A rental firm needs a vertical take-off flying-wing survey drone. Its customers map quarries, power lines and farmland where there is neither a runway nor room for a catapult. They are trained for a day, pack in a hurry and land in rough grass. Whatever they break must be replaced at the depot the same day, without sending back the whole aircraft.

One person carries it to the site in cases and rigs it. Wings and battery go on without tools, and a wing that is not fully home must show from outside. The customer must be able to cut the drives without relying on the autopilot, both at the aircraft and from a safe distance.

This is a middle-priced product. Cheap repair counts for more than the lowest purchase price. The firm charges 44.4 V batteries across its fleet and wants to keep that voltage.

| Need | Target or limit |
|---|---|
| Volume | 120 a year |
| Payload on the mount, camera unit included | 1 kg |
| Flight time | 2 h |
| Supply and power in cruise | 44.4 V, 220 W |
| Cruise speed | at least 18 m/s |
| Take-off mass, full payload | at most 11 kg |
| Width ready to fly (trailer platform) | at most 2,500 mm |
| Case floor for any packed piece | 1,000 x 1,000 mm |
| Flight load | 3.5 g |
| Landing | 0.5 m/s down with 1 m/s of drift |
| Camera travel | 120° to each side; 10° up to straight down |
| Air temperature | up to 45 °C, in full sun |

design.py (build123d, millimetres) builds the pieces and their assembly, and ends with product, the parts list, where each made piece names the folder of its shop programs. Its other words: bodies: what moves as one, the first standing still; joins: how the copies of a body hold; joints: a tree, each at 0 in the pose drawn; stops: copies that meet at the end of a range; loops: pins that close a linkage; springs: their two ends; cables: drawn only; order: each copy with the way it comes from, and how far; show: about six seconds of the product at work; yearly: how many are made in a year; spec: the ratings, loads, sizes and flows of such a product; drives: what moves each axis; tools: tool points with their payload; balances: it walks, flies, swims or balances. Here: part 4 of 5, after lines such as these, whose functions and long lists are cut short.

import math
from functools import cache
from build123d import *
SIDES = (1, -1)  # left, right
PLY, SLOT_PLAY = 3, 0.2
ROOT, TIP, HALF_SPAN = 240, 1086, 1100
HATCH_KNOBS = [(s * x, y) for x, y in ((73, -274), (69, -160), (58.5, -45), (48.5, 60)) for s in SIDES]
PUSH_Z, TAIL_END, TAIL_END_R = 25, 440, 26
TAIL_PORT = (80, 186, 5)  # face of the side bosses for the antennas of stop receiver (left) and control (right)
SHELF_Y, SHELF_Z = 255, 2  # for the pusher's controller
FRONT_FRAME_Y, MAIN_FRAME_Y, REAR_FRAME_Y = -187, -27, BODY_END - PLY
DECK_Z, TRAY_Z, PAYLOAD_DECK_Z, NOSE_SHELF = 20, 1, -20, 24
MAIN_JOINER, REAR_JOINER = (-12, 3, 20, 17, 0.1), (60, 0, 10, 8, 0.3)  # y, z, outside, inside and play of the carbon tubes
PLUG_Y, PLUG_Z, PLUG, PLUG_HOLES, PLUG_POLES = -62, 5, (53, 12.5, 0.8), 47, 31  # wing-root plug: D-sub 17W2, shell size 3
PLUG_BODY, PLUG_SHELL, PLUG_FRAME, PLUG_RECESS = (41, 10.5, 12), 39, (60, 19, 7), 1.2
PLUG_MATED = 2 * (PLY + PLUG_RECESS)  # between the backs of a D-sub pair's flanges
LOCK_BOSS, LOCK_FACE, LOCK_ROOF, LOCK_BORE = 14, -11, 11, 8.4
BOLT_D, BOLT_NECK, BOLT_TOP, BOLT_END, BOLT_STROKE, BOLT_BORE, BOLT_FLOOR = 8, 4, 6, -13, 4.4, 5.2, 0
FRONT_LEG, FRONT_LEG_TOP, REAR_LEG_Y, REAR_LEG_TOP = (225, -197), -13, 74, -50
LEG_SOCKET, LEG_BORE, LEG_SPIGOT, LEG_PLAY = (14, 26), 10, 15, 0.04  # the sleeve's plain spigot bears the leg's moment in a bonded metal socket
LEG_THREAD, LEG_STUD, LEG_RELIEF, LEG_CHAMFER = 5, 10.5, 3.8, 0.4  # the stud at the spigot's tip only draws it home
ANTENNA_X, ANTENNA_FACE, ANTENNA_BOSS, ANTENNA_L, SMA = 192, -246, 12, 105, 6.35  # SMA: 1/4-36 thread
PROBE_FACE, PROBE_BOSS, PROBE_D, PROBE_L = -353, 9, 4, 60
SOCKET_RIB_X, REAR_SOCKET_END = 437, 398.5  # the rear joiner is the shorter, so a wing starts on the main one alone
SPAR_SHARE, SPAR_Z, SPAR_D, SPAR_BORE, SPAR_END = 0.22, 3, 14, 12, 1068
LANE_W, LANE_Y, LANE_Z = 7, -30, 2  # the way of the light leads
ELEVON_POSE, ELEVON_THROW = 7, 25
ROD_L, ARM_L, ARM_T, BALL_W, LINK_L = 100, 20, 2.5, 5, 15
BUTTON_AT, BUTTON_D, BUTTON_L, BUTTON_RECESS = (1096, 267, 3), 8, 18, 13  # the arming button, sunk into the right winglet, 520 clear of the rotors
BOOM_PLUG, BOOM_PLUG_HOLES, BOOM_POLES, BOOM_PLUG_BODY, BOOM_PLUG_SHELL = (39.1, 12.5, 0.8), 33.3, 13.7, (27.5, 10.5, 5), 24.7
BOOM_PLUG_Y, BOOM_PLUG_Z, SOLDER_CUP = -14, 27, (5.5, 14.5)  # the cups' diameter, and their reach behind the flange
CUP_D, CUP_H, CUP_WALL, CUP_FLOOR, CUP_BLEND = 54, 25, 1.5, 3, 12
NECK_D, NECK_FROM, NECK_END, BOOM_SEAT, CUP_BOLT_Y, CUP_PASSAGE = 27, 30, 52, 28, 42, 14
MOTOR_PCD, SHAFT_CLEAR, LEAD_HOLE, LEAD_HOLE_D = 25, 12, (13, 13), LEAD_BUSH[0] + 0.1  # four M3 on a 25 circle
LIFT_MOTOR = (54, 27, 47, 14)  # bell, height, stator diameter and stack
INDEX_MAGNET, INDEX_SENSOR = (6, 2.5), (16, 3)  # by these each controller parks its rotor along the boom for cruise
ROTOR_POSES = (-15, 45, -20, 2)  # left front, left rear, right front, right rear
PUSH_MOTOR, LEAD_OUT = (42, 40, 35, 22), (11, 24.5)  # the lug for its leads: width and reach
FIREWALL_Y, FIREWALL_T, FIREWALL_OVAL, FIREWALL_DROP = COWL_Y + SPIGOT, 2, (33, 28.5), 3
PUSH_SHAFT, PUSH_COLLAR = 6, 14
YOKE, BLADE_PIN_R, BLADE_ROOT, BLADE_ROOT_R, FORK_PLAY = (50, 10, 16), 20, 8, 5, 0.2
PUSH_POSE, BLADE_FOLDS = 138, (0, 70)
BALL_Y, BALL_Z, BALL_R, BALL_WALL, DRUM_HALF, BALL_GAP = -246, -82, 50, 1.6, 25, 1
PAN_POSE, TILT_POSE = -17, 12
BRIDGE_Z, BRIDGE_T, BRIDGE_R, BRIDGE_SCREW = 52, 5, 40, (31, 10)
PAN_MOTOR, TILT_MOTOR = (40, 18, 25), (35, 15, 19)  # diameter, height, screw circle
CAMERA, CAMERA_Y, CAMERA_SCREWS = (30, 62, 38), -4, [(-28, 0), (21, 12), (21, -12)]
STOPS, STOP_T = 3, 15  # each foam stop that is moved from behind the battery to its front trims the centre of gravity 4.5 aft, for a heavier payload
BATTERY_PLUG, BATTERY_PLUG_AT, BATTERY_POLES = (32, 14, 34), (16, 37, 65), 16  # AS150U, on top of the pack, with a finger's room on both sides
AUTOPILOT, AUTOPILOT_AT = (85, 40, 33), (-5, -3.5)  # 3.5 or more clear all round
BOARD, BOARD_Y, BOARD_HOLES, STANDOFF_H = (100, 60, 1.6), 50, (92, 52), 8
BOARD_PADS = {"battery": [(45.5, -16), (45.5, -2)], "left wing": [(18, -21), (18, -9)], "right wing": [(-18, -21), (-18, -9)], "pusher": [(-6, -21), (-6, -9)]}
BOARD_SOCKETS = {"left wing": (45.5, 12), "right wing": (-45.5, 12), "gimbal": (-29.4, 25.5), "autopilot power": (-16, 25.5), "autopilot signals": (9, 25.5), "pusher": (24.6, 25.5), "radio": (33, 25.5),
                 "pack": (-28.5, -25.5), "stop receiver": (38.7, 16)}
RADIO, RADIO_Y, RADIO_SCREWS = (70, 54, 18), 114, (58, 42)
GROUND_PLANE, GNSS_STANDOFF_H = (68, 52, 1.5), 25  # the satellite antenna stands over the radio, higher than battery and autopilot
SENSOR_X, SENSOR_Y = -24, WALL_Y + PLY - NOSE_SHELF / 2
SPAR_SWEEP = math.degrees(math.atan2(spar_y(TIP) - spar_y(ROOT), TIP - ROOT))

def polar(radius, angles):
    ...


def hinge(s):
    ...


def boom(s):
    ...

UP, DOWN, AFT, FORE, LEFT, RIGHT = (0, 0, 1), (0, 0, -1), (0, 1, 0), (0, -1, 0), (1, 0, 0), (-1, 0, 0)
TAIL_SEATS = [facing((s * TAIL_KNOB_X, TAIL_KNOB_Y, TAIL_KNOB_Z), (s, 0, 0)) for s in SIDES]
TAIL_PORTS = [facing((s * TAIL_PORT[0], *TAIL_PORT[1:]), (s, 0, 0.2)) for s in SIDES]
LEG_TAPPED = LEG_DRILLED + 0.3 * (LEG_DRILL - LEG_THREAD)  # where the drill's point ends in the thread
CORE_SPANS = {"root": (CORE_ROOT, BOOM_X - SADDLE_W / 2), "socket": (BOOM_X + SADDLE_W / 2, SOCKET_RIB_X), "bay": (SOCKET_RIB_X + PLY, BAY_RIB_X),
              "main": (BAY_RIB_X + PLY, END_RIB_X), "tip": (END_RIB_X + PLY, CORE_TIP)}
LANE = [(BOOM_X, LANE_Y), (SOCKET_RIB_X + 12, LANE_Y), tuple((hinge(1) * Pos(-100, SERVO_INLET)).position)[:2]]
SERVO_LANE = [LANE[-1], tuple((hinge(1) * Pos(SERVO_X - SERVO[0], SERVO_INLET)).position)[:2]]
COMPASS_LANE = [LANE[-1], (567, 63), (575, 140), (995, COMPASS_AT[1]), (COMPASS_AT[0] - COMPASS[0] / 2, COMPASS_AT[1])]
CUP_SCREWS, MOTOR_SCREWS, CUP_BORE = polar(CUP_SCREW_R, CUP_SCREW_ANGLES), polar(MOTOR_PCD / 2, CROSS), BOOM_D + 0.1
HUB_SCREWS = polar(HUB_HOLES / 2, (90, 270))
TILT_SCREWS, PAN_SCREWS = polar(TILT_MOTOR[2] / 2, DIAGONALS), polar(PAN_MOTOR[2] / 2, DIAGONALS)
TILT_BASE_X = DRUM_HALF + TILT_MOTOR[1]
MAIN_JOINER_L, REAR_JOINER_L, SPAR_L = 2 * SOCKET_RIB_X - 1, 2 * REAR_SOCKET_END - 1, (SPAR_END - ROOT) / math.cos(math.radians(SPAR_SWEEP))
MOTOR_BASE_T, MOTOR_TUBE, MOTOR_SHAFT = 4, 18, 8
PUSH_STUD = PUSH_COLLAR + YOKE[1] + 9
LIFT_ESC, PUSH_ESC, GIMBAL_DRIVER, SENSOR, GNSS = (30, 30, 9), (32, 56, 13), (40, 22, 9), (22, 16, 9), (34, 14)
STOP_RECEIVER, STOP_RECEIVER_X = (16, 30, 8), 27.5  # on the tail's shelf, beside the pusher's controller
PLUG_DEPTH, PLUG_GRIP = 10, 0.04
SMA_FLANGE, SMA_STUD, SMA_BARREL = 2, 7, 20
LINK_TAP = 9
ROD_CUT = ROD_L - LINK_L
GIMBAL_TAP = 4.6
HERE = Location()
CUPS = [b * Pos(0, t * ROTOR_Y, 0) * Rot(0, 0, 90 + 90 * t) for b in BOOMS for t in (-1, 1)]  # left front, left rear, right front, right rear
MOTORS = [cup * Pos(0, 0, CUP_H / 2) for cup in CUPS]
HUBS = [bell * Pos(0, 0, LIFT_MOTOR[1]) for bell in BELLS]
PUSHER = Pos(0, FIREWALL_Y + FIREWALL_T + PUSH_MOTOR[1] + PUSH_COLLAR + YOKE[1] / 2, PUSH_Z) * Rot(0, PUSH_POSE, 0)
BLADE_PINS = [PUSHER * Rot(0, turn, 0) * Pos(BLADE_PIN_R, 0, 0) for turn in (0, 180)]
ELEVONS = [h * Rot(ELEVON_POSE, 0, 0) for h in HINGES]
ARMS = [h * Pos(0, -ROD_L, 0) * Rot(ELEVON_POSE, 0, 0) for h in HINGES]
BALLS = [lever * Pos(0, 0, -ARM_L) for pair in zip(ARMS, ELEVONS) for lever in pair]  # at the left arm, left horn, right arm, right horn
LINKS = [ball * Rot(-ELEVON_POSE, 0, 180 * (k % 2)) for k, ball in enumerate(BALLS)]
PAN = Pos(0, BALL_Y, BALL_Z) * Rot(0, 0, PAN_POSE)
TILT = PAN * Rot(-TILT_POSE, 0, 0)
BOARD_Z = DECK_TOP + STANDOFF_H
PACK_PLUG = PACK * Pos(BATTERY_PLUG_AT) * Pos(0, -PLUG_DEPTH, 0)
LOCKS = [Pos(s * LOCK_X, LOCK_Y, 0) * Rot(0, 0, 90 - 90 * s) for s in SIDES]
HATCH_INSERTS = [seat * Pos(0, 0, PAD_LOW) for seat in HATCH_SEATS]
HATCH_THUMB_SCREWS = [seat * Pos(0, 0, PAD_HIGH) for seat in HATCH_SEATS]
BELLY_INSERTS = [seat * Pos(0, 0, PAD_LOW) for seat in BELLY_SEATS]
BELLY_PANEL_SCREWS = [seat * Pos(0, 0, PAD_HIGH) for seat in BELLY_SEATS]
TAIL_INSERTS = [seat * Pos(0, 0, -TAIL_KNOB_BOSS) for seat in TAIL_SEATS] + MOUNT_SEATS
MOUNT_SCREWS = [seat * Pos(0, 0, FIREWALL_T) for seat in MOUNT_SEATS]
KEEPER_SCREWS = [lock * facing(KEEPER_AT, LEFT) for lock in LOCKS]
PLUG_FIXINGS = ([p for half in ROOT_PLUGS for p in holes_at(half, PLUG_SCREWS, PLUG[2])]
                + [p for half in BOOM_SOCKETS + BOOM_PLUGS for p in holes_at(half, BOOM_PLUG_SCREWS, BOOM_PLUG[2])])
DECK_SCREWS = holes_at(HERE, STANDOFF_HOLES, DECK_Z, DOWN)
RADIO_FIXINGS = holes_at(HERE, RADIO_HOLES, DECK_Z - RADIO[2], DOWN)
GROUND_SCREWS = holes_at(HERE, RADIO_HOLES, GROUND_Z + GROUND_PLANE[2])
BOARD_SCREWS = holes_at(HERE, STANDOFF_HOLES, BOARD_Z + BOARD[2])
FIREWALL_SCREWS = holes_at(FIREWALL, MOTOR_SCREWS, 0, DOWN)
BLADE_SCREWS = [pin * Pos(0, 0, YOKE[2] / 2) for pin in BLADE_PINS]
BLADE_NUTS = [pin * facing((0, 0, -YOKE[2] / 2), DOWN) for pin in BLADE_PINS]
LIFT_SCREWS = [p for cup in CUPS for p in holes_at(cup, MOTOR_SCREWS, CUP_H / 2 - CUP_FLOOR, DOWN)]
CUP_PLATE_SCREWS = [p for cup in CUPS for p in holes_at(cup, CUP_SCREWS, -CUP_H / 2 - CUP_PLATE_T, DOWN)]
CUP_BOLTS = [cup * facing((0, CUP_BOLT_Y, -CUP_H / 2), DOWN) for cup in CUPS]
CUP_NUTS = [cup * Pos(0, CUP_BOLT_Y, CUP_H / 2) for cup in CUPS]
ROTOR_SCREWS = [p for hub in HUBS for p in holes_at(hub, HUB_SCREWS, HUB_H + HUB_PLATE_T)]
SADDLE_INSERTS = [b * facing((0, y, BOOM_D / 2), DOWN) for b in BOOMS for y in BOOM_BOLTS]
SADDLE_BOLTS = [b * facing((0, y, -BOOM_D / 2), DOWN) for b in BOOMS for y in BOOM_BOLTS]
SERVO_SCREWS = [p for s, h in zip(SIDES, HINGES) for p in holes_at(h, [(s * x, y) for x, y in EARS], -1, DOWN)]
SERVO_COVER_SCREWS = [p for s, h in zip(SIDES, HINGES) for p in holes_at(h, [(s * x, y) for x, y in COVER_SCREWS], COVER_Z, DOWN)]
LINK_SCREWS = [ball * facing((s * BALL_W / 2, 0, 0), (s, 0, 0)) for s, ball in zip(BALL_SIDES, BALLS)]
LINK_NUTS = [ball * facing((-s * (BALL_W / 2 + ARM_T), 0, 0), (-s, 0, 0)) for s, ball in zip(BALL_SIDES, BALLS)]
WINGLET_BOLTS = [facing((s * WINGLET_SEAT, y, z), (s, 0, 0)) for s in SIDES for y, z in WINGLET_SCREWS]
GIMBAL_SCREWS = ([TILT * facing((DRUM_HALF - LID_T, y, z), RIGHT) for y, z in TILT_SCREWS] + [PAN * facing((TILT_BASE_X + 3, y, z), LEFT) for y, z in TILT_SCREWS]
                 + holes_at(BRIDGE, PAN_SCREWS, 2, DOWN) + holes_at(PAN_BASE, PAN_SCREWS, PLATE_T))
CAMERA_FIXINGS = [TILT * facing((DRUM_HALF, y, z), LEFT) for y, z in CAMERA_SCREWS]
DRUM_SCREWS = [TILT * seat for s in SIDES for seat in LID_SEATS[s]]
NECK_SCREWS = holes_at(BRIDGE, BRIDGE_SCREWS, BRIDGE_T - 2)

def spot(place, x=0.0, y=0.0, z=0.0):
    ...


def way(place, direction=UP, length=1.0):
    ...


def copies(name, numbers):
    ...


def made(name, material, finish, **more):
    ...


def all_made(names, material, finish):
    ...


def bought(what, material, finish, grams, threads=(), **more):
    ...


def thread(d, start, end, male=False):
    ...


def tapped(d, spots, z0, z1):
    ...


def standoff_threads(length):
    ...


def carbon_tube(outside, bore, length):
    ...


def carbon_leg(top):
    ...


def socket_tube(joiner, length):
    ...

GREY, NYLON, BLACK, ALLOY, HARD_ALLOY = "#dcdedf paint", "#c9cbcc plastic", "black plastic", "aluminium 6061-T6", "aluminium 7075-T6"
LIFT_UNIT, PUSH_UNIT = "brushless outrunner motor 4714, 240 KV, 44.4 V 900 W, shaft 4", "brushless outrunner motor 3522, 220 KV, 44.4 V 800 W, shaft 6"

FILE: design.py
PAN_UNIT, TILT_UNIT = "brushless gimbal motor 3506 with magnetic encoder, hollow shaft, 12 V 12 W", "brushless gimbal motor 2804 with magnetic encoder, hollow shaft, 12 V 8 W"
SERVO_UNIT, LINK_UNIT = "digital wing servo 10 mm, steel gears 300:1, 7.4 V, 1 N m", "ball link M2.5 with 2 mm bore"
CUP_THREADS = tapped(3, CUP_SCREWS, -CUP_H / 2, 6 - CUP_H / 2)
# Screws into metal are set with medium thread lock; the nuts at rotating and shaking places are self-locking.
STANDARD = {"ISO7380 M3x6": ("Belly screw", "Deck screw", "Ground plane screw", "Firewall screw", "Mount screw", "Cup screw", "Motor screw"),
            "ISO7380 M3x5": ("Board screw",), "ISO7380 M3x10": ("Rotor screw",), "ISO7380 M3x20": ("Winglet screw",), "ISO7380 M3x25": ("Radio screw",),
            "ISO7380 M4x30": ("Boom bolt",), "TAPPING 2.2x16": ("Keeper screw",),
            "ISO7380 M2.5x6": ("Gimbal screw",), "ISO7380 M2.5x14": ("Camera screw",), "ISO4762 M2x10": ("Link screw",), "ISO4762 M3x22": ("Blade pin",),
            "ISO4762 M3x30": ("Cup bolt",), "ISO4026 M3x5": ("Yoke set screw",), "ISO4032 M2": ("Link nut",), "ISO10511 M3": ("Blade nut", "Cup nut"),
            "ISO7040 M6": ("Pusher nut",), "TAPPING 2.2x6.5": ("Servo screw", "Plug screw"), "TAPPING 2.2x9.5": ("Cover screw", "Drum screw"), "TAPPING 2.9x9.5": ("Neck screw",),
            "INSERT M3x4": ("Hatch insert", "Belly insert", "Tail insert"), "INSERT M4x6": ("Saddle insert",),
            f"ROD M2.5x{ROD_CUT}": ("Pushrod",), "BEARING 6800": ("Tilt bearing outer ring", "Tilt bearing inner ring")}
WING_RIBS = ("Socket rib", "Bay rib", "End rib", "Tip rib")
WING_STRIPS, WING_CORES = [f"{name} nose strip" for name in ("root", "mid", "tip")], [f"{name} core" for name in CORE_SPANS]
WINGS = ((1, 1, "Left"), (2, -1, "Right"))  # number, side, name
ROTORS = (("left front rotor", "Front motor cup-1", "Clockwise rotor-1", -1), ("left rear rotor", "Rear motor cup-1", "Anticlockwise rotor-1", 1),
          ("right front rotor", "Front motor cup-2", "Anticlockwise rotor-2", 1), ("right rear rotor", "Rear motor cup-2", "Clockwise rotor-2", -1))


def handed(*names):
    return [f"{hand} {name}" for name in names for _, _, hand in WINGS]


def share(k, count):
    """The numbers of the k-th set of so many copies."""
    return range(count * (k - 1) + 1, count * k + 1)


PIECES = {
    **all_made(["Upper shell", "Lower shell", *handed("upper skin", "lower skin")], "ABS", GREY),
    **all_made(["Top hatch", "Belly panel", "Tail cone", "Motor cowl", *handed("inner elevon", "outer elevon", "winglet", "blister")], "PA12", GREY),
    **all_made(["Hatch rim", "Belly rim", "Rear leg seat", "Probe seat", "Lock block", "Plug frame", "Plug carrier",
                *handed("leg seat", "antenna seat", "saddle", "servo frame", "body nose strip", *WING_STRIPS)], "PA12", NYLON),
    **all_made(handed(*WING_CORES), "foam", "white foam"),  # rigid structural foam
    **made("Battery stop", "foam", "dark grey foam"),
    **all_made(handed("servo cover"), "PA12", "#6f6d68 plastic"),
    **all_made(["Camera drum", "Motor cheek", "Bearing cheek"], "PA12", "white paint"),
    **all_made(["Motor lid", "Axle lid", "Yoke bridge"], "PA12", BLACK),
    **made("Elevon horn", "PA12", "#3f7480 plastic"),
    **made("Camera well", "PA12", GREY, inside="black paint"),
    **all_made(["Front bulkhead", "Main bulkhead", "Rear bulkhead", "Longeron", "Body rib", "Battery tray", "Battery wall", "Payload deck", "Nose shelf", "Equipment deck",
                "Wing root rib", *WING_RIBS, "Rear spar"], "plywood", "plywood"),
    **all_made(["Payload plate", "Ground plane", "Pin plate", "Cup plate", "Firewall", "Hinge lug", "Incidence pin", "Tilt axle"], ALLOY, "aluminium"),
    **made("Hub plate", ALLOY, "black anodised"),
    **all_made(["Lock tongue", "Lock spring"], "stainless steel 304", "stainless steel"),
    **made("Lock bolt", "stainless steel 303", "stainless steel"),
    **made("Leg sleeve", HARD_ALLOY, "black anodised", threads=[thread(LEG_THREAD, (0, 0, LEG_SPIGOT + 2), (0, 0, LEG_SPIGOT + LEG_STUD), True)]),
    **made("Leg socket", ALLOY, "aluminium", threads=tapped(LEG_THREAD, [(0, 0)], LEG_TAPPED, LEG_SOCKET[1])),
    **made("Pusher yoke", ALLOY, "black anodised", threads=tapped(3, [(0, 0)], YOKE[2] / 2, PUSH_SHAFT / 2)),
    **made("Hinge wire", "stainless steel 304", "stainless steel"),
    **made("Boom", ALLOY, GREY),
    "Front motor cup": {"folder": "motor_cup", "material": ALLOY, "finish": "#d8233c anodised", "threads": CUP_THREADS},
    "Rear motor cup": {"folder": "motor_cup", "material": ALLOY, "finish": "#1c2440 anodised", "threads": CUP_THREADS},
    **made("Power board", "FR4", "green"),
    **{name: {"bought": size} for size, names in STANDARD.items() for name in names},
    "Hatch knob": bought("knurled thumb screw M3 x 6, with collar and locking patch, head 12 x 7.5", "aluminium", "#d8233c anodised", 1.3, [thread(3, (0, 0, 0), (0, 0, -6), True)]),
    "Cowl knob": bought("knurled thumb screw M3 x 10, with collar and locking patch, head 12 x 7.5", "aluminium", "aluminium", 1.4, [thread(3, (0, 0, 0), (0, 0, -10), True)]),
    "Standoff": bought("hexagon standoff M3 x 8, female-female, 5.5 across flats, brass", "brass", "brass", 1.41, standoff_threads(STANDOFF_H)),
    "Tall standoff": bought("hexagon standoff M3 x 25, female-female, 5.5 across flats, aluminium", "aluminium", "aluminium", 1.5, standoff_threads(GNSS_STANDOFF_H)),
    "Anchor nut": bought("bonded anchor nut M3", "stainless steel", "stainless steel", 0.9, tapped(3, [(0, 0)], 0, 4.5)),
    "Boom spacer": bought("aluminium round spacer M4 x 22, plain, outside 6", "aluminium", "aluminium", 0.9),
    "Damper": bought("hollow gimbal damper ball 14 x 10, for holes of 7, 2 N/mm", "silicone", "blue rubber", 0.9),
    "Gel pad": bought("self-adhesive damping gel pad 10 x 10 x 5, 0.7 N/mm", "silicone", "blue rubber", 0.5),
    "Hatch gasket": bought("self-adhesive soft closed-cell foam tape 3 x 3, 20 kPa at 30%", "foam", "black foam", 1.3),
    "Lead bush": bought("nylon cable grommet bush, for a hole of 11.1, bore 9", "PA6", BLACK, 0.2),
    "Cable bush": bought("nylon cable grommet bush, for a hole of 9, bore 7", "PA6", BLACK, 0.1),
    "Foot": bought("rubber buffer foot 9 x 18 for 6 mm rod", "rubber", "grey rubber", 1.1),
    "Front leg": carbon_leg(FRONT_LEG_TOP),
    "Rear leg": carbon_leg(REAR_LEG_TOP),
    "Main body socket": socket_tube(MAIN_JOINER, 2 * ROOT),
    "Rear body socket": socket_tube(REAR_JOINER, 2 * ROOT),
    "Main wing socket": socket_tube(MAIN_JOINER, SOCKET_RIB_X - ROOT),
    "Rear wing socket": socket_tube(REAR_JOINER, REAR_SOCKET_END - ROOT),
    "Main joiner": carbon_tube(*MAIN_JOINER[2:4], MAIN_JOINER_L),
    "Rear joiner": carbon_tube(*REAR_JOINER[2:4], REAR_JOINER_L),
    "Spar": carbon_tube(SPAR_D, SPAR_BORE, SPAR_L),
    "Root socket": bought("D-sub 17W2 socket, 2 poles of 40 A and 15 signal poles", "steel and PBT", "zinc steel", 14),
    "Root plug": bought("D-sub 17W2 plug, 2 poles of 40 A and 15 signal poles", "steel and PBT", "zinc steel", 13),
    "Boom socket": bought("D-sub 7W2 socket, 2 poles of 40 A and 5 signal poles", "steel and PBT", "zinc steel", 10),
    "Boom plug": bought("D-sub 7W2 plug, 2 poles of 40 A and 5 signal poles", "steel and PBT", "zinc steel", 9),
    "Airspeed probe": bought("pitot-static probe 4 x 90", "stainless steel", "stainless steel", 7),
    "Antenna socket": bought("SMA bulkhead socket", "brass", "gold", 5, [thread(SMA, (0, 0, SMA_FLANGE), (0, 0, SMA_FLANGE + SMA_STUD), True)]),
    "Link antenna": bought("swivel dipole antenna 1.4 GHz, SMA", "TPE", "#4a4a58 plastic", 10, tapped(SMA, [(0, 0)], 0, SMA_STUD)),
    "Control antenna": bought("stub antenna 2.4 GHz, SMA", "TPE", BLACK, 5, tapped(SMA, [(0, 0)], 0, SMA_STUD)),
    "Arming button": bought("latching changeover arming push button 8 mm with lamp", "PA6", BLACK, 3),
    "Stop receiver": bought("remote-stop receiver 2.4 GHz with latching relay contact, and its hand-held transmitter, 5 V 0.2 W", "ABS", BLACK, 5),
    "Wing fuse": bought("board-mounted fuse 50 A, 60 V DC", "PA6", BLACK, 1),
    "Pusher fuse": bought("board-mounted fuse 30 A, 60 V DC", "PA6", BLACK, 1),
    "Battery": bought("protected lithium-ion battery pack 12S, 44.4 V 13.5 Ah, with protection board (BMS), thermistor, a switched output with a 125 A fuse and an unswitched one with a 3 A fuse", "lithium cells in a PC case", "#30343a plastic", 2800),
    "Battery strap": bought("hook-and-loop strap 25 mm", "webbing", "red fabric", 9, flexible=True),
    "Battery plug": bought("AS150U anti-spark plug, 2 poles of 140 A and 4 signal poles", "PA6", BLACK, 22),
    "Autopilot": bought("flight controller with three inertial units and two barometers, 5 V 4 W", "aluminium", "#3a3f48 anodised", 81),
    "Data link": bought("frequency-hopping data and video radio, 12 V 8 W", "aluminium", "aluminium", 95),
    "GNSS receiver": bought("RTK satellite receiver with antenna, 5 V 1 W", "ABS", "white plastic", 30),
    "Compass": bought("compass module, 5 V 0.1 W", "ABS", BLACK, 6),
    "Airspeed sensor": bought("differential pressure sensor module, 5 V 0.1 W", "ABS", BLACK, 5),
    "Gimbal driver": bought("two-axis brushless gimbal controller, 12 V 1.5 A an axis", "FR4", "blue plastic", 14),
    "Lift controller": bought("brushless speed controller 12S 30 A with brake and propeller parking", "aluminium", "black anodised", 20),
    "Index magnet": bought("diametric neodymium magnet 6 x 2.5", "neodymium", "stainless steel", 0.5),
    "Index sensor": bought("potted magnetic angle sensor 16 x 3, 5 V 0.1 W", "epoxy", BLACK, 1),
    "Pusher controller": bought("brushless speed controller 12S 40 A with brake", "aluminium", "black anodised", 45),
    "Lift motor base": bought(LIFT_UNIT, "aluminium 7075", "#26343c anodised", 25, tapped(3, MOTOR_SCREWS, 0, MOTOR_BASE_T)),
    "Lift motor windings": bought(LIFT_UNIT, "copper on silicon steel", "copper", 93),
    "Lift motor bell": bought(LIFT_UNIT, "aluminium and steel", "#141a28 anodised", 77, tapped(3, HUB_SCREWS, LIFT_MOTOR[1], LIFT_MOTOR[1] - 4.5)),
    "Pusher motor base": bought(PUSH_UNIT, "aluminium 7075", "black anodised", 20, tapped(3, MOTOR_SCREWS, 0, MOTOR_BASE_T)),
    "Pusher motor windings": bought(PUSH_UNIT, "copper on silicon steel", "copper", 100),
    "Pusher motor bell": bought(PUSH_UNIT, "aluminium and steel", "black anodised", 85, [thread(6, (0, 0, PUSH_MOTOR[1] + PUSH_COLLAR + YOKE[1] - 1), (0, 0, PUSH_MOTOR[1] + PUSH_STUD), True)]),
    "Anticlockwise rotor": bought("carbon propeller 15 x 7, anticlockwise", "carbon fibre", "#2b2724 plastic", 24),
    "Clockwise rotor": bought("carbon propeller 15 x 7, clockwise", "carbon fibre", "#2b2724 plastic", 24),
    "Pusher blade": bought("carbon folding pusher propeller blade 13.5 x 8, root 8, pin 3", "carbon fibre", "#151c30 plastic", 9),
    "Servo case": bought(SERVO_UNIT, "aluminium", "#c0281e anodised", 26),
    "Servo arm": bought(SERVO_UNIT, "aluminium", "black anodised", 2),
    "Link housing": bought(LINK_UNIT, "PA6", BLACK, 0.4, [thread(2.5, (0, LINK_L, 0), (0, LINK_L - LINK_TAP, 0))]),
    "Link ball": bought(LINK_UNIT, "brass", "brass", 0.4),
    "Pan stator": bought(PAN_UNIT, "aluminium and copper", "black anodised", 42, tapped(2.5, PAN_SCREWS, 0, GIMBAL_TAP)),
    "Pan rotor": bought(PAN_UNIT, "aluminium and steel", "black anodised", 28, tapped(2.5, PAN_SCREWS, PAN_MOTOR[1], PAN_MOTOR[1] - GIMBAL_TAP)),
    "Tilt stator": bought(TILT_UNIT, "aluminium and copper", "black anodised", 26, tapped(2.5, TILT_SCREWS, 0, GIMBAL_TAP)),
    "Tilt rotor": bought(TILT_UNIT, "aluminium and steel", "black anodised", 18, tapped(2.5, TILT_SCREWS, TILT_MOTOR[1], TILT_MOTOR[1] - GIMBAL_TAP)),
    "Camera": bought("zoom camera block 10x with inertial sensor, 12 V 3 W", "aluminium and glass", BLACK, 95, [thread(2.5, (CAMERA[0] / 2, y, z), (CAMERA[0] / 2 - 5, y, z)) for y, z in CAMERA_SCREWS]),
    "Window": bought("coated glass window 26 x 36 x 2", "glass", "#55708c glass", 4.6),
}

# ---- Bodies and joints

BODIES = {
    "airframe": ["Lower shell-1"],
    **{name: [f"Lift motor bell-{k}", f"Index magnet-{k}", rotor, f"Hub plate-{k}", *copies("Rotor screw", share(k, 2))] for k, (name, _, rotor, _) in enumerate(ROTORS, 1)},
    "pusher": ["Pusher motor bell-1", "Pusher yoke-1", "Yoke set screw-1", "Pusher nut-1", *copies("Blade pin", (1, 2)), *copies("Blade nut", (1, 2))],
    **{f"pusher blade {k}": [f"Pusher blade-{k}"] for k in (1, 2)},
    "camera yoke": ["Pan rotor-1", "Yoke bridge-1", "Motor cheek-1", "Bearing cheek-1", "Tilt stator-1", "Tilt bearing outer ring-1", *copies("Neck screw", share(1, 4)), *copies("Gimbal screw", range(5, 13))],
    "camera": ["Tilt rotor-1", "Camera drum-1", "Motor lid-1", "Axle lid-1", "Tilt axle-1", "Tilt bearing inner ring-1", "Camera-1", "Window-1",
               *copies("Gimbal screw", share(1, 4)), *copies("Camera screw", share(1, 3)), *copies("Drum screw", share(1, 6))],
}
JOINTS = [
    *({"name": name, "type": "hinge", "on": "airframe", "moves": name, "at": spot(motor), "axis": way(motor)} for (name, *_), motor in zip(ROTORS, MOTORS)),
    {"name": "pusher", "type": "hinge", "on": "airframe", "moves": "pusher", "at": spot(PUSHER), "axis": FORE},  # clockwise from behind; the set screw on the flat carries the torque
    *({"name": f"blade fold {k}", "type": "hinge", "on": "pusher", "moves": f"pusher blade {k}", "at": spot(pin), "axis": way(pin), "range": [-fold, 90 - fold], "holds_by": "load"}
      for k, (pin, fold) in enumerate(zip(BLADE_PINS, BLADE_FOLDS), 1)),
    {"name": "camera pan", "type": "hinge", "on": "airframe", "moves": "camera yoke", "at": spot(PAN), "axis": UP, "range": [-150 - PAN_POSE, 150 - PAN_POSE]},
    {"name": "camera tilt", "type": "hinge", "on": "camera yoke", "moves": "camera", "at": spot(PAN), "axis": way(PAN, RIGHT), "range": [-100 - TILT_POSE, 20 - TILT_POSE]},
]
DRIVES = [
    *({"joint": name, "by": [f"Lift motor base-{k}", f"Lift motor bell-{k}"], "rated": 0.58, "peak": 0.95, "speed": 46200} for k, (name, *_) in enumerate(ROTORS, 1)),
    {"joint": "pusher", "by": ["Pusher motor base-1", "Pusher motor bell-1"], "rated": 0.4, "peak": 0.9, "speed": 51000},
    {"joint": "camera pan", "by": ["Pan stator-1", "Pan rotor-1"], "rated": 0.06, "peak": 0.12, "speed": 90},
    {"joint": "camera tilt", "by": ["Tilt stator-1", "Tilt rotor-1"], "rated": 0.03, "peak": 0.07, "speed": 90},
]
LOOPS, SPRINGS = [], []
END_STOPS = [{"joint": f"blade fold {k}", "at": end - fold, "between": [f"Pusher blade-{k}", "Pusher yoke-1"]} for k, fold in enumerate(BLADE_FOLDS, 1) for end in (0, 90)]
THROW = [-ELEVON_THROW - ELEVON_POSE, ELEVON_THROW - ELEVON_POSE]
for k, s, hand in WINGS:
    side, axis, (arm_end, horn_end) = hand.lower(), way(hinge(s), LEFT), share(k, 2)
    BODIES[f"{side} servo arm"] = [f"Servo arm-{k}", f"Link ball-{arm_end}", f"Link screw-{arm_end}", f"Link nut-{arm_end}"]
    BODIES[f"{side} pushrod"] = [f"Pushrod-{k}", *copies("Link housing", share(k, 2))]
    BODIES[f"{side} elevon"] = [f"{hand} inner elevon-1", f"{hand} outer elevon-1", f"Elevon horn-{k}", f"Link ball-{horn_end}", f"Link screw-{horn_end}", f"Link nut-{horn_end}"]
    JOINTS += [{"name": f"{side} servo", "type": "hinge", "on": "airframe", "moves": f"{side} servo arm", "at": spot(ARMS[k - 1]), "axis": axis, "range": THROW},
               {"name": f"{side} link", "type": "hinge", "on": f"{side} servo arm", "moves": f"{side} pushrod", "at": spot(BALLS[arm_end - 1]), "axis": axis},
               {"name": f"{side} elevon", "type": "hinge", "on": "airframe", "moves": f"{side} elevon", "at": spot(hinge(s)), "axis": axis}]
    LOOPS += [{"between": [f"{side} pushrod", f"{side} elevon"], "at": spot(BALLS[horn_end - 1]), "axis": axis}]
    DRIVES += [{"joint": f"{side} servo", "by": [f"Servo case-{k}", f"Servo arm-{k}"], "rated": 0.6, "peak": 1.0, "speed": 400}]
    BODIES[f"{side} lock bolt"] = [f"Lock bolt-{k}"]
    JOINTS += [{"name": f"{side} wing lock", "type": "slide", "on": "airframe", "moves": f"{side} lock bolt", "at": spot(LOCKS[k - 1]), "axis": UP, "range": [0, BOLT_STROKE]}]
    END_STOPS += [{"joint": f"{side} wing lock", "at": end, "between": [f"Lock bolt-{k}", f"Keeper screw-{k}"]} for end in (0, BOLT_STROKE)]
    SPRINGS += [{"copy": f"Lock spring-{k}", "from": [f"{side} lock bolt", spot(LOCKS[k - 1], z=BOLT_FLOOR)], "to": ["airframe", spot(LOCKS[k - 1], z=LOCK_ROOF)]}]

# ---- Joins


def joined(how, part, *others):
    return [[part, other, how] for other in others]


BULKHEADS, LONGERONS, SHELLS = ["Front bulkhead-1", "Main bulkhead-1", "Rear bulkhead-1"], copies("Longeron", (1, 2)), ["Upper shell-1", "Lower shell-1"]
BODY_STRIPS, GEL, DAMPERS, BATTERY_STOPS = [f"{name}-1" for name in handed("body nose strip")], copies("Gel pad", share(1, 4)), copies("Damper", share(1, 4)), copies("Battery stop", share(1, STOPS))
JOINS = [
    *(join for longeron in LONGERONS for join in joined("glue", longeron, *BULKHEADS, "Battery tray-1", "Payload deck-1", "Nose shelf-1", "Equipment deck-1", "Main body socket-1", "Rear body socket-1", "Lower shell-1")),
    *(join for shell in SHELLS for join in joined("glue", shell, *BULKHEADS, *copies("Body rib", (1, 2)), "Probe seat-1", "Left antenna seat-1", "Right antenna seat-1", "Left leg seat-1", "Right leg seat-1", *BODY_STRIPS)),
    *joined("glue", "Upper shell-1", "Lower shell-1", "Hatch rim-1"), *joined("glue", "Hatch rim-1", "Hatch gasket-1"), *joined("glue", "Lower shell-1", "Belly rim-1", "Left blister-1", "Right blister-1"),
    *joined("glue", "Payload deck-1", "Camera well-1", "Gimbal driver-1"), *joined("glue", "Payload plate-1", "Cable bush-1"),
    *joined("snap", "Payload deck-1", *DAMPERS), *joined("snap", "Payload plate-1", *DAMPERS),
    *joined("glue", "Battery tray-1", *BULKHEADS[:2]), *joined("glue", "Battery wall-1", "Battery tray-1", "Nose shelf-1", *LONGERONS),
    *([stop, "Battery tray-1", "rests"] for stop in BATTERY_STOPS),
    *joined("glue", "Equipment deck-1", *GEL), *joined("glue", "Autopilot-1", *GEL),
    *joined("glue", "Nose shelf-1", "Airspeed sensor-1"), *joined("glue", "Ground plane-1", "GNSS receiver-1"), *joined("glue", "Tip rib-1", "Compass-1"),
    *joined("glue", "Rear leg seat-1", "Equipment deck-1", "Rear body socket-1"), *joined("glue", "Front bulkhead-1", "Left leg seat-1", "Right leg seat-1"),
    *joined("glue", "Tail cone-1", "Rear bulkhead-1", "Pusher controller-1", "Stop receiver-1", "Antenna socket-3", "Antenna socket-4"),
    *joined("glue", "Right winglet-1", "Arming button-1"),
    *joined("glue", "Power board-1", *copies("Wing fuse", (1, 2)), "Pusher fuse-1"),  # soldered
    *joined("glue", "Probe seat-1", "Airspeed probe-1"),
    *joined("press", "Hatch rim-1", *copies("Hatch insert", share(1, len(HATCH_KNOBS)))), *joined("press", "Belly rim-1", *copies("Belly insert", share(1, 5))),
    *joined("press", "Tail cone-1", *copies("Tail insert", share(1, 6))), *joined("press", "Battery-1", "Battery plug-1"),
    *(join for strap in copies("Battery strap", (1, 2)) for join in joined("tie", strap, "Battery-1", "Battery tray-1")),  # closed by hook and loop
    *(join for k, (seat, leg) in enumerate((("Left leg seat-1", "Front leg-1"), ("Right leg seat-1", "Front leg-2"), ("Rear leg seat-1", "Rear leg-1")), 1)
      for join in ([seat, f"Leg socket-{k}", "glue"], [leg, f"Leg sleeve-{k}", "glue"], [leg, f"Foot-{k}", "press"])),
    *(join for k, (_, cup, _, _) in enumerate(ROTORS, 1) for join in (*joined("glue", cup, f"Boom-{(k + 1) // 2}", f"Lead bush-{k}", f"Index sensor-{k}"),
      [f"Cup plate-{k}", f"Lift controller-{k}", "glue"], [f"Lift motor bell-{k}", f"Index magnet-{k}", "glue"])),
    *joined("glue", "Tilt axle-1", "Axle lid-1"), *joined("press", "Tilt axle-1", "Tilt bearing inner ring-1"),
    *joined("glue", "Bearing cheek-1", "Tilt bearing outer ring-1"), *joined("glue", "Camera drum-1", "Window-1"),
]
for k, s, hand in WINGS:
    saddle, ribs, sockets = f"{hand} saddle-1", [f"{rib}-{k}" for rib in ("Wing root rib", *WING_RIBS)], [f"Main wing socket-{k}", f"Rear wing socket-{k}"]
    skins, filling = [f"{hand} {skin} skin-1" for skin in ("upper", "lower")], [f"{hand} {name}-1" for name in (*WING_STRIPS, *WING_CORES)]
    JOINS += [*joined("glue", f"Body rib-{k}", *BULKHEADS[:2], "Main body socket-1", "Rear body socket-1", f"{hand} leg seat-1", f"Lock block-{k}", f"Pin plate-{k}", f"Plug frame-{k}"),
              *joined("glue", f"{hand} antenna seat-1", f"Antenna socket-{k}"),
              *joined("glue", *skins), *(join for skin in skins for join in joined("glue", skin, *ribs, *filling, saddle, f"Rear spar-{k}", f"{hand} servo frame-1")),
              *joined("glue", f"Spar-{k}", ribs[0], saddle),
              *joined("glue", ribs[0], *sockets, f"Incidence pin-{k}", f"Lock tongue-{k}", f"Plug frame-{k + 2}"),
              *joined("glue", saddle, *sockets), *joined("press", saddle, *copies("Saddle insert", share(k, 2))),
              *joined("glue", ribs[-1], *copies("Anchor nut", share(k, 2))), *joined("glue", f"Rear spar-{k}", *copies("Hinge lug", share(k, 3))),
              *joined("glue", f"{hand} inner elevon-1", f"{hand} outer elevon-1", f"Elevon horn-{k}"),
              *joined("glue", f"Pushrod-{k}", *copies("Link housing", share(k, 2))),  # screwed in to length, with thread lock
              *joined("glue", f"Boom-{k}", f"Plug carrier-{k}", *copies("Boom spacer", share(k, 2)))]

# ---- Order of assembly


def put(names, direction=None, travel=60):
    step = {"put": [names] if isinstance(names, str) else list(names)}
    return {**step, "from": list(direction), "travel": travel} if direction else step


def put_by(names, *moves):
    return {**put(names), "path": [list(move) for move in moves]}


def drive_in(name, places, numbers=None, travel=30):
    return [put(f"{name}-{k}", way(places[k - 1]), travel) for k in numbers or range(1, len(places) + 1)]


def group(name, *order):
    return {"group": name, "steps": list(order)}


def lift_motor(k):
    return [f"Lift motor {part}-{k}" for part in ("base", "windings", "bell")]


def wing_order(k, s, hand):
    side, out, inward, frame = hand.lower(), (s, 0, 0), (-s, 0, 0), hinge(s)
    along_spar, along_hinge_out = Vector(1, 0, 0).rotate(Axis.Z, 90 - s * (90 - SPAR_SWEEP)), way(frame, out)
    links, boom_up, boom_down = share(k, 2), way(boom(s)), way(boom(s), DOWN)
    drives = []
    for n in share(k, 2):
        drives += [put(ROTORS[n - 1][1], way(CUPS[n - 1], FORE)), *drive_in("Cup bolt", CUP_BOLTS, [n], 40), *drive_in("Cup nut", CUP_NUTS, [n]), put(f"Lead bush-{n}", boom_down, 40),
                   put(lift_motor(n), boom_up), *drive_in("Motor screw", LIFT_SCREWS, share(n, 4), 40), put(f"Index magnet-{n}", boom_down), put(f"Index sensor-{n}", boom_down),
                   group(f"controller {n}", put(f"Cup plate-{n}"), put(f"Lift controller-{n}", boom_up)),
                   put(f"@controller {n}", boom_down), *drive_in("Cup screw", CUP_PLATE_SCREWS, share(n, 3))]
    return [
        group(f"{side} root", put(f"Wing root rib-{k}"), put([f"Incidence pin-{k}", f"Lock tongue-{k}", f"Plug frame-{k + 2}"], out),
              put(f"Root plug-{k}", inward), *drive_in("Plug screw", PLUG_FIXINGS, share(k + 2, 2))),
        group(f"{side} saddle", put(f"{hand} saddle-1"), *drive_in("Saddle insert", SADDLE_INSERTS, share(k, 2)),
              put(f"Boom socket-{k}", boom_down), *drive_in("Plug screw", PLUG_FIXINGS, share(k + 4, 2), 50)),
        group(f"{side} frame", put(f"Spar-{k}"), put(f"@{side} root", -along_spar, 100),
              *(put(part, along_spar, 850) for part in (f"@{side} saddle", *(f"{rib}-{k}" for rib in WING_RIBS[:-1]))),
              put([f"Main wing socket-{k}", f"Rear wing socket-{k}"], inward, 260)),
        group(f"{side} tip", put(f"Tip rib-{k}"), put(copies("Anchor nut", share(k, 2)), inward)),
        group(f"{side} elevon", put(f"{hand} inner elevon-1"), put(f"{hand} outer elevon-1", along_hinge_out), put(f"Elevon horn-{k}", way(ELEVONS[k - 1], DOWN))),
        group(f"{side} lock", put(f"Lock block-{k}"), put(f"Lock spring-{k}", DOWN, 30), put(f"Lock bolt-{k}", DOWN, 30), *drive_in("Keeper screw", KEEPER_SCREWS, [k], 40)),
        group(f"{side} pushrod", put(f"Pushrod-{k}"), *(put([f"Link housing-{n}", f"Link ball-{n}"], way(LINKS[n - 1], FORE)) for n in links)),
        group(f"{side} boom", put(f"Boom-{k}"), put([f"Plug carrier-{k}", *copies("Boom spacer", share(k, 2))], boom_up),
              put(f"Boom plug-{k}", boom_up), *drive_in("Plug screw", PLUG_FIXINGS, share(k + 6, 2)), *drives),
        # The lower skin lies in a cradle that has its shape, and everything is laid into it from above
        group(f"{side} wing", put(f"{hand} lower skin-1"), *(put(f"{hand} {name}-1", UP) for name in (*WING_STRIPS, *WING_CORES, "servo frame")),
              put(f"@{side} frame", UP, 80), put(f"@{side} tip", UP), put(f"Rear spar-{k}", UP), put(f"{hand} upper skin-1", UP),
              put(copies("Hinge lug", share(k, 3)), way(frame, AFT), 15), put(f"@{side} elevon", UP), put(f"Hinge wire-{k}", along_hinge_out, 580),
              put([f"Servo case-{k}", f"Servo arm-{k}"], DOWN), *drive_in("Servo screw", SERVO_SCREWS, share(k, 2), 40),
              put_by(f"@{side} pushrod", way(frame, out, 5), (0, 0, -40)),
              *(put_by(f"{name}-{n}", way(places[n - 1], UP, 14), (0, 0, -40)) for n in links for name, places in (("Link screw", LINK_SCREWS), ("Link nut", LINK_NUTS))),
              put(f"{hand} servo cover-1", DOWN), *drive_in("Cover screw", SERVO_COVER_SCREWS, share(k, 4)),
              *([put("Compass-1", out)] if s > 0 else []), put(f"{hand} winglet-1", out), *drive_in("Winglet screw", WINGLET_BOLTS, share(k, 2)),
              *([put("Arming button-1", out)] if s < 0 else []),
              put(f"@{side} boom", boom_down, 100), *drive_in("Boom bolt", SADDLE_BOLTS, share(k, 2), 60)),
    ]


MOTOR_SIDE, AXLE_SIDE = way(PAN, LEFT), way(PAN, RIGHT)
PUSHER_MOTOR = [f"Pusher motor {part}-1" for part in ("base", "windings", "bell")]
ORDER = [
    group("payload mount", put("Payload deck-1"), put([*DAMPERS, "Gimbal driver-1"], UP), put("Payload plate-1", UP), put("Cable bush-1", UP)),
    group("power board", put("Power board-1"), put([*copies("Wing fuse", (1, 2)), "Pusher fuse-1"], UP)),
    group("equipment deck", put("Equipment deck-1"), put([*copies("Standoff", share(1, 4)), *copies("Tall standoff", share(1, 4))], UP), *drive_in("Deck screw", DECK_SCREWS),
          put("@power board", UP), *drive_in("Board screw", BOARD_SCREWS), put("Data link-1", DOWN), *drive_in("Radio screw", RADIO_FIXINGS),
          put("Ground plane-1", UP), *drive_in("Ground plane screw", GROUND_SCREWS), put("GNSS receiver-1", UP)),
    group("lower shell", put("Lower shell-1"), put(["Belly rim-1", "Probe seat-1", "Left antenna seat-1", "Right antenna seat-1"], UP, 100), put(BODY_STRIPS, UP),
          *drive_in("Belly insert", BELLY_INSERTS), put("Airspeed probe-1", FORE, 140), put(["Left blister-1", "Right blister-1"], DOWN)),
    group("upper shell", put("Upper shell-1"), put("Hatch rim-1", DOWN, 120), *drive_in("Hatch insert", HATCH_INSERTS, travel=80), put("Hatch gasket-1", UP)),
    group("tail", put("Tail cone-1"), put(["Pusher controller-1", "Stop receiver-1"], FORE, 140), *drive_in("Tail insert", TAIL_INSERTS, travel=60),
          put("Antenna socket-3", way(TAIL_PORTS[0])), put("Antenna socket-4", way(TAIL_PORTS[1]))),
    group("pusher motor", put("Firewall-1"), put(PUSHER_MOTOR, AFT), *drive_in("Firewall screw", FIREWALL_SCREWS)),
    group("folding propeller", put("Pusher yoke-1"), *(put(f"Pusher blade-{k}", way(pin, LEFT)) for k, pin in enumerate(BLADE_PINS, 1)), *drive_in("Blade pin", BLADE_SCREWS), *drive_in("Blade nut", BLADE_NUTS)),
    group("drum", put("Camera drum-1"), put("Window-1", way(TILT, FORE))),
    group("axle lid", put("Axle lid-1"), put("Tilt axle-1", MOTOR_SIDE), put(["Tilt bearing outer ring-1", "Tilt bearing inner ring-1"], AXLE_SIDE)),
    group("bridge", put("Yoke bridge-1"), put(["Pan stator-1", "Pan rotor-1"], UP), *drive_in("Gimbal screw", GIMBAL_SCREWS, share(3, 4))),
    group("camera ball", put("Motor lid-1"), put(["Tilt stator-1", "Tilt rotor-1"], MOTOR_SIDE), *drive_in("Gimbal screw", GIMBAL_SCREWS, share(1, 4)),
          put("Camera-1", AXLE_SIDE), *drive_in("Camera screw", CAMERA_FIXINGS, travel=40), put("@drum", AXLE_SIDE, 100), put("@axle lid", AXLE_SIDE), *drive_in("Drum screw", DRUM_SCREWS),
          put("Motor cheek-1", MOTOR_SIDE), *drive_in("Gimbal screw", GIMBAL_SCREWS, share(2, 4)), put("Bearing cheek-1", AXLE_SIDE), put("@bridge", UP), *drive_in("Neck screw", NECK_SCREWS, travel=40)),
    *(group(f"leg {k}", put(f"Leg sleeve-{k}"), put(leg, DOWN), put(f"Foot-{k}", DOWN)) for k, leg in enumerate(("Front leg-1", "Front leg-2", "Rear leg-1"), 1)),
    *(step for wing in WINGS for step in wing_order(*wing)),
    # The frame of the centre body
    put("Front bulkhead-1"), put(LONGERONS, UP, 130), put("Main bulkhead-1", DOWN, 100), put("@payload mount", FORE, 140), put("Battery tray-1", FORE, 320),
    put("@equipment deck", UP, 100), put("Rear bulkhead-1", AFT), put("Body rib-1", LEFT), put("Body rib-2", RIGHT), put("Rear leg seat-1", DOWN, 100),
    put(["Main body socket-1", "Rear body socket-1"], LEFT, 500), put(["Left leg seat-1", "Right leg seat-1"], FORE, 140),
    put("@left lock", UP, 100), put("@right lock", UP, 100), put([f"{name}-{k}" for name in ("Pin plate", "Plug frame") for k in (1, 2)], UP, 100),
    put("Root socket-1", LEFT), put("Root socket-2", RIGHT), *drive_in("Plug screw", PLUG_FIXINGS, share(1, 4)), put("Battery wall-1", UP), put("Nose shelf-1", UP), put("Airspeed sensor-1", UP),
    # Shells and what stands out of them; the probe's hoses go on before the upper shell
    put("@lower shell", DOWN, 120), put("@upper shell", UP, 140), put("Camera well-1", DOWN), put("@tail", AFT),
    put(copies("Antenna socket", (1, 2)), FORE, 140), put(copies("Leg socket", (1, 2, 3)), DOWN),
    put("@pusher motor", AFT), *drive_in("Mount screw", MOUNT_SCREWS, travel=80), put("Motor cowl-1", AFT, 120), *drive_in("Cowl knob", TAIL_SEATS),
    # Equipment
    put(GEL, UP, 100), put("Autopilot-1", UP, 100),
    put("@camera ball", DOWN, 120), *drive_in("Gimbal screw", GIMBAL_SCREWS, share(4, 4), 120),
    put("Belly panel-1", DOWN), *drive_in("Belly screw", BELLY_PANEL_SCREWS),
    put(copies("Link antenna", (1, 2)), FORE, 200), *(put(f"Control antenna-{k}", way(port)) for k, port in enumerate(TAIL_PORTS, 1)),
    # In the field. The body stays on its case until both wings and the battery are in, and the battery is plugged in after the propellers are on
    put(["Main joiner-1", "Rear joiner-1"], LEFT, 700),
    *({**put(f"@{hand.lower()} wing", (s, 0, 0), 300), "aside": {f"Lock bolt-{k}": [0, 0, BOLT_STROKE]}} for k, s, hand in WINGS),
    put_by("Battery-1", (0, STOP_T, 0), (0, 0, 140)), *(put_by(BATTERY_STOPS[k], *[(0, -k * STOP_T, 0)][:k], (0, 0, 100)) for k in reversed(range(STOPS))),
    *({**put(f"Battery strap-{k}"), "in_place": "threaded"} for k in (1, 2)),
    put(["@leg 1", "@leg 2", "@leg 3"], DOWN, 140),
    put("@folding propeller", AFT), put("Yoke set screw-1", way(PUSHER)), put("Pusher nut-1", AFT),
    *(step for k, (_, _, rotor, _) in enumerate(ROTORS, 1) for step in (put(rotor, way(HUBS[k - 1])), put(f"Hub plate-{k}", way(HUBS[k - 1])), *drive_in("Rotor screw", ROTOR_SCREWS, share(k, 2)))),
    put_by("Battery plug-1", (0, PLUG_DEPTH + 1, 0), (0, 0, 80)), put("Top hatch-1", UP), *drive_in("Hatch knob", HATCH_THUMB_SCREWS),
]

# ---- Cables
# 44.4 V, drives: the battery's switched output (13.5 Ah, 125 A fuse; its 140 A plug is the isolator) > shunts and branch fuses on the power board > at most 40 A to each wing and 21 A to the pusher, 102 A in all.
# 44.4 V, avionics, 1.3 A: the battery's unswitched output (3 A fuse), on a signal pole of its plug, and the drives' bus, each through a diode to the converters; either one alone feeds them.
# 5 V, 1.2 A: stop receiver and autopilot, and from the latter satellite receiver, airspeed sensor and, through the left root plug, compass. 7.4 V, 2 A: servos. 12 V, 2.2 A: gimbal, camera and data link.
# Lift motors: three phases from the controller in each cup, which draws 20 A at most and reads its index sensor; supply and throttle come through root plug, boom plug and boom.
# Pusher motor: its controller in the tail. Servos: three-core lead from the root plug. Pan and tilt motors, their encoders and the camera: gimbal driver, through the hollow shafts.
# Encoder wires run with the motors' three cores, other signal wires share one line, and the small plugs in and at the ends of the leads (bullet plugs on the motors) are not drawn
# Stop: the arming button, pressed in, turns the switched output on, and the bus then holds it on through two signal poles, so an open contact or lead changes nothing.
# The stop receiver's latching contact closes on command only, and then ties the hold line to minus. Button and hold feed that line through resistors on the power board, so the contact overrides both, and an open lead to the receiver changes nothing. The button's wires run in the right wing's signal lead.
BEND = 3.05  # radius, in diameters
RED_LEAD, BLACK_LEAD, SIGNAL_LEAD, COAX, HOSE = "red silicone", "black silicone", "grey plastic", "brown plastic", "white silicone"
POLES, CORES = (RED_LEAD, BLACK_LEAD), (-1, 0, 1)
LIGHT_LEAD = (SIGNAL_LEAD, *POLES)
SOCKET_TOP, LEAD_OUT_Z = BOARD_Z + BOARD[2] + 3.6, PUSH_Z - LEAD_OUT[1] + 1.7
AUTOPILOT_LEFT, AUTOPILOT_RIGHT, AUTOPILOT_REAR = *(AUTOPILOT_AT[0] + s * AUTOPILOT[0] / 2 for s in SIDES), AUTOPILOT_AT[1] + AUTOPILOT[1] / 2
ROOT_IN, ROOT_OUT = (ROOT + t * (PLY + PLUG_RECESS + PLUG_BODY[2]) for t in (-1, 1))
PACK_X, PACK_Y, PACK_Z = (PACK_PLUG * Pos(0, BATTERY_PLUG[2], 0)).position  # where the leads leave the battery plug

DRIVER_Y, DRIVER_TOP = FRONT_FRAME_Y - GIMBAL_DRIVER[1] / 2 - 1, PAYLOAD_DECK_Z + PLY + GIMBAL_DRIVER[2]


def run(*corners, on="airframe", place=HERE):
    return [(on, Vector(spot(place, *corner))) for corner in corners]


def cable(d, finish, corners):
    """Straight runs between the corners, joined by bends."""
    ways = [(b - a).normalized() for (_, a), (_, b) in zip(corners, corners[1:])]
    points = [(*corners[0], ways[0])]
    for (body, corner), before, after in zip(corners[1:], ways, ways[1:]):
        lead = BEND * d * math.tan(math.radians(before.get_angle(after)) / 2)
        points += [(body, corner - before * lead, before), (body, corner + after * lead, after)] if lead > 0.2 else [(body, corner, after)]
    points += [(*corners[-1], ways[-1])]
    return {"d": d, "finish": finish, "through": [[body, list(point), list(heading)] for body, point, heading in points]}


def from_pad(name, pole, z):
    x, y = BOARD_PADS[name][pole]
    return (x, BOARD_Y + y, BOARD_Z + BOARD[2] * (z > BOARD_Z)), (x, BOARD_Y + y, z)


def from_socket(name, z):
    x, y = BOARD_SOCKETS[name]
    return (x, BOARD_Y + y, SOCKET_TOP), (x, BOARD_Y + y, z)


def to_driver(s):
    """Down outside a longeron, and through it to the gimbal driver's end."""
    return (s * 68, -10, 38), (s * 68, DRIVER_Y, 36), (s * 68, DRIVER_Y, -11), (s * GIMBAL_DRIVER[0] / 2, DRIVER_Y, -11)


def through_pan(s, y, *in_cheek):
    """From the gimbal driver down the pan motor's shaft, along the bridge and into a cheek."""
    x, neck, top = 0.8 * s, s * BRIDGE_SCREW[0], 1 - y
    return (run((4 * s + y, DRIVER_Y, DRIVER_TOP), (4 * s + y, DRIVER_Y, top), (x, BALL_Y + y, top), (x, BALL_Y + y, -8))
            + run((x, y, BRIDGE_Z + 10), (x, y, BRIDGE_Z + 1.5), (neck, y, BRIDGE_Z + 1.5), (neck, y, 28), *in_cheek, on="camera yoke", place=PAN))


CABLES = [
    *(cable(6.3, POLES[pole], run(*from_pad("battery", pole, z), *bends, (x, -84, PACK_Z), (x, PACK_Y, PACK_Z))) for pole, (z, x, bends) in enumerate((
        (52, PACK_X + BATTERY_POLES / 2, [(45.5, -34, 52), (43, -58, 66.5)]), (58.5, PACK_X - BATTERY_POLES / 2, [(44.5, -6, 58.5), (44.5, -28, 63), (26, -50, PACK_Z)])))),
    cable(2.4, SIGNAL_LEAD, run(*from_socket("autopilot power", 52), (-16, AUTOPILOT_REAR, 52))),
    cable(3, SIGNAL_LEAD, run(*from_socket("autopilot signals", 52), (9, AUTOPILOT_REAR, 52))),
    cable(2.4, SIGNAL_LEAD, run(*from_socket("pack", 67), (0, -40, PACK_Z + 6), (PACK_X, -90, PACK_Z + 4), (PACK_X, PACK_Y, PACK_Z + 4))),
    # Pusher
    *(cable(3.4, POLES[pole], run(*from_pad("pusher", pole, z), (x - 5, y, z), (x - 5, 100, z), (x, 150, z), (x, 200, 6), (x, SHELF_Y - PUSH_ESC[1] / 2, 6)))
      for pole, (x, y, z) in enumerate(((-14, 50, -18), (-10.5, 54, -13)))),
    cable(1.6, SIGNAL_LEAD, run(*from_socket("pusher", 44), (12, 150, 36), (8, 205, 7), (8, SHELF_Y - PUSH_ESC[1] / 2, 7))),
    *(cable(3.4, BLACK_LEAD, run((x, SHELF_Y + PUSH_ESC[1] / 2, 7), (x, 340, 7), (x, 375, LEAD_OUT_Z), (x, FIREWALL_Y + FIREWALL_T, LEAD_OUT_Z))) for x in (-3.5, 0, 3.5)),
    # Satellite receiver, compass and airspeed sensor
    *(cable(1, finish, run((0, AUTOPILOT_REAR, 54 + z), (0, RADIO_Y - GNSS[0] / 2, 54 + z))) for z, finish in zip(CORES, LIGHT_LEAD)),
    cable(2, SIGNAL_LEAD, run((AUTOPILOT_LEFT, -12, 33), (62, -12, 33), (66, -40, 32), (110, PLUG_Y + 5, 14), (190, PLUG_Y + 5, PLUG_Z), (ROOT_IN, PLUG_Y + 5, PLUG_Z))),
    cable(2, SIGNAL_LEAD, run((ROOT_OUT, PLUG_Y + 8, PLUG_Z - 2), (290, PLUG_Y + 8, LANE_Z), (370, LANE_Y, LANE_Z), *((x, y, LANE_Z) for x, y in LANE[1:] + COMPASS_LANE[1:]))),
    *(cable(1.2, finish, run((AUTOPILOT_RIGHT, -6, 47 + z), (-63, -6, 47 + z), (-63, -280, 37 + z), (-52, SENSOR_Y, 37 + z), (SENSOR_X - SENSOR[0] / 2, SENSOR_Y, 37 + z)))
      for z, finish in zip((-1.3, 0, 1.3), LIGHT_LEAD)),
    *(cable(3, HOSE, run(*at_probe, (x, SENSOR_Y + y, 37), (SENSOR_X + SENSOR[0] / 2, SENSOR_Y + y, 37)))  # total and static pressure
      for x, y, at_probe in ((6, 3.5, [(0, PROBE_FACE + 30, 0), (0, -313.5, 0), (6, -313.5, 37)]), (0, -3.5, [(0, PROBE_FACE + 28, PROBE_D / 2), (0, PROBE_FACE + 28, 37)]))),
    # Data link, antennas, stop receiver and arming button
    cable(2, SIGNAL_LEAD, run(*from_socket("radio", 45), (45, 100, 40), (45, 112, 11), (RADIO[0] / 2, 112, 11))),
    cable(2.4, SIGNAL_LEAD, run((-34, AUTOPILOT_REAR, 52), (-42, 110, 50), (-45, 112, 11), (-RADIO[0] / 2, 112, 11))),
    cable(2, SIGNAL_LEAD, run(*from_socket("stop receiver", 44), (38, 140, 31), (24, 158, 28), (24, 205, 6), (24, SHELF_Y - STOP_RECEIVER[1] / 2, 6))),
    cable(2, COAX, run((31.5, SHELF_Y - STOP_RECEIVER[1] / 2, 5), (31.5, TAIL_PORT[1], 5), (45, TAIL_PORT[1], -2), tuple((TAIL_PORTS[0] * Pos(0, 0, -SMA_BARREL)).position))),
    cable(2, SIGNAL_LEAD, run((-ROOT_OUT, PLUG_Y + 8, PLUG_Z - 2), (-290, PLUG_Y + 8, LANE_Z), (-370, LANE_Y, LANE_Z), *((-x, y, LANE_Z) for x, y in LANE[1:] + COMPASS_LANE[1:-1]),
                              (BUTTON_L - BUTTON_AT[0], BUTTON_AT[1], LANE_Z))),
    cable(2, COAX, run((-18, RADIO_Y + RADIO[1] / 2, 8), (-18, TAIL_PORT[1], 8), (-45, TAIL_PORT[1], -2), tuple((TAIL_PORTS[1] * Pos(0, 0, -SMA_BARREL)).position))),
    *(cable(2, COAX, run((s * 20, RADIO_Y - RADIO[1] / 2, 7), (s * 20, 76, 7), (s * 30, 70, -17), (s * 30, 22, -17), (s * 74, 22, -17), (s * 74, -18, -14), (s * 74, -92, -8),
                         (s * 132, -150, 4), (s * 132, -206, 4), (s * ANTENNA_X, -212, 0), (s * ANTENNA_X, ANTENNA_FACE + SMA_BARREL, 0))) for s in SIDES),
    # Camera ball
    cable(2.4, SIGNAL_LEAD, run(*from_socket("gimbal", 46), (-56, 40, 43), *to_driver(-1))),
    cable(1.6, COAX, run((RADIO[0] / 2, 128, 11), (45, 128, 11), (45, 122, 30), (56, 84, 30), *to_driver(1))),
    *(cable(1.2, BLACK_LEAD, run((1.3 * core, DRIVER_Y - GIMBAL_DRIVER[1] / 2, -9.5), (1.3 * core, BALL_Y + PAN_MOTOR[0] / 2, -9.5))) for core in CORES),
    *(cable(0.9, BLACK_LEAD, through_pan(1, core, (TILT_BASE_X - 2.5, core, TILT_MOTOR[0] / 2))) for core in CORES),
    cable(1.2, BLACK_LEAD, through_pan(-1, 0, (-40, 0, 18), (-40, 0, 0)) + run((-DRUM_HALF, 0, 0), (-CAMERA[0] / 2, 0, 0), on="camera", place=TILT)),
]
for k, s, hand in WINGS:
    name, plug, cups = f"{hand.lower()} wing", boom(s) * Pos(0, BOOM_PLUG_Y, BOOM_PLUG_Z), PLUG_MATED + SOLDER_CUP[1]
    for pole, t in enumerate((-1, 1)):  # under the main socket, and through the main bulkhead
        lane, across, y, drop = BOARD_Y + BOARD_PADS[name][pole][1], s * (82 + 5 * pole), PLUG_Y + t * PLUG_POLES / 2, t * BOOM_POLES / 2
        CABLES += [cable(4, POLES[pole], run(*from_pad(name, pole, -12), (across, lane, -12), (across, y, -12), (s * 180, y, PLUG_Z), (s * ROOT_IN, y, PLUG_Z))),
                   cable(3.4, POLES[pole], run((s * ROOT_OUT, y, PLUG_Z), (s * 275, y, PLUG_Z))
                         + run((-36 * s, drop, cups + 10.5), (0, drop, cups + 10.5), (0, drop, cups), place=plug))]
    CABLES += [cable(2.6, SIGNAL_LEAD, run(*from_socket(name, 46.5), (s * 63, 54, 43), (s * 65, 30, 27), (s * 65, -42, 27), (s * 110, PLUG_Y, 12), (s * 190, PLUG_Y, PLUG_Z), (s * ROOT_IN, PLUG_Y, PLUG_Z))),
               *(cable(1.2, finish, run((s * ROOT_OUT, PLUG_Y + 6 + y, PLUG_Z + 1), (s * 290, PLUG_Y + 6 + y, LANE_Z + 1.7), (s * 370, LANE_Y + y, LANE_Z + 1.7),
                                        *((s * u, v + y, LANE_Z + 1.7) for u, v in LANE[1:] + SERVO_LANE[1:]))) for y, finish in zip((-1.5, 0, 1.5), LIGHT_LEAD))]
    for t, cup in zip((-1, 1), CUPS[2 * k - 2:2 * k]):  # both supply leads pass spacer and cup bolt on one side, and the throttle lead on the other
        for pole, finish in zip((-1, 1), POLES):
            level, y = 1.8 * pole * t, BOOM_PLUG_Y + pole * BOOM_POLES / 2
            CABLES += [cable(3.4, finish, run((1.8 * t, y, BOOM_PLUG_Z - SOLDER_CUP[1]), (1.8 * t, y, level - 1.5), (6 * t, BOOM_PLUG_Y + 45 * t, level), place=boom(s))
                             + run((-6, CUP_BOLT_Y - 2, level), (-3.8, BOOM_SEAT, level), (-3.8, LIFT_ESC[1] / 2, level - 5.3), place=cup))]
        x, y, pins = -3.5 * t, (BOOM_POLES / 2 + 1.5) * t, BOOM_PLUG_BODY[2]
        CABLES += [cable(1.2, SIGNAL_LEAD, run((s * ROOT_OUT, PLUG_Y - 3 + t, PLUG_Z), (s * 280, PLUG_Y - 3 + t, PLUG_Z))
                         + run((-30 * s, 2.8 * t, cups + 4), (-1.4 * t, 2.8 * t, cups + 4), (-1.4 * t, 2.8 * t, PLUG_MATED + pins), place=plug)),
                   cable(1.2, SIGNAL_LEAD, run((-1.4 * t, 2.8 * t, -pins), (-3.9 * t, 4.6 * t, -8.5), (x, y, -13), place=plug)
                         + run((x, BOOM_PLUG_Y + y, 4), (-6 * t, BOOM_PLUG_Y + 30 * t, 4), place=boom(s))
                         + run((6, CUP_BOLT_Y - 2, 4), (4, BOOM_SEAT, 2), (7, LIFT_ESC[1] / 2, -4.5), place=cup)),
                   cable(1.6, SIGNAL_LEAD, run((0, -4, CUP_H / 2 - CUP_FLOOR - INDEX_SENSOR[1]), (0, -4, LIFT_ESC[2] - CUP_H / 2), place=cup))]
        CABLES += [cable(3.4, BLACK_LEAD, run((LEAD_HOLE[0] + x, LEAD_HOLE[1] + y, LIFT_ESC[2] - CUP_H / 2), (LEAD_HOLE[0] + x, LEAD_HOLE[1] + y, CUP_H / 2 + 5.5), place=cup)) for x, y in polar(2, (105, 225, 345))]


def turned(turns, parked=False):
    return {name: 360 * turns * hand + (90 - pose) * parked for (name, _, _, hand), pose in zip(ROTORS, ROTOR_POSES)}
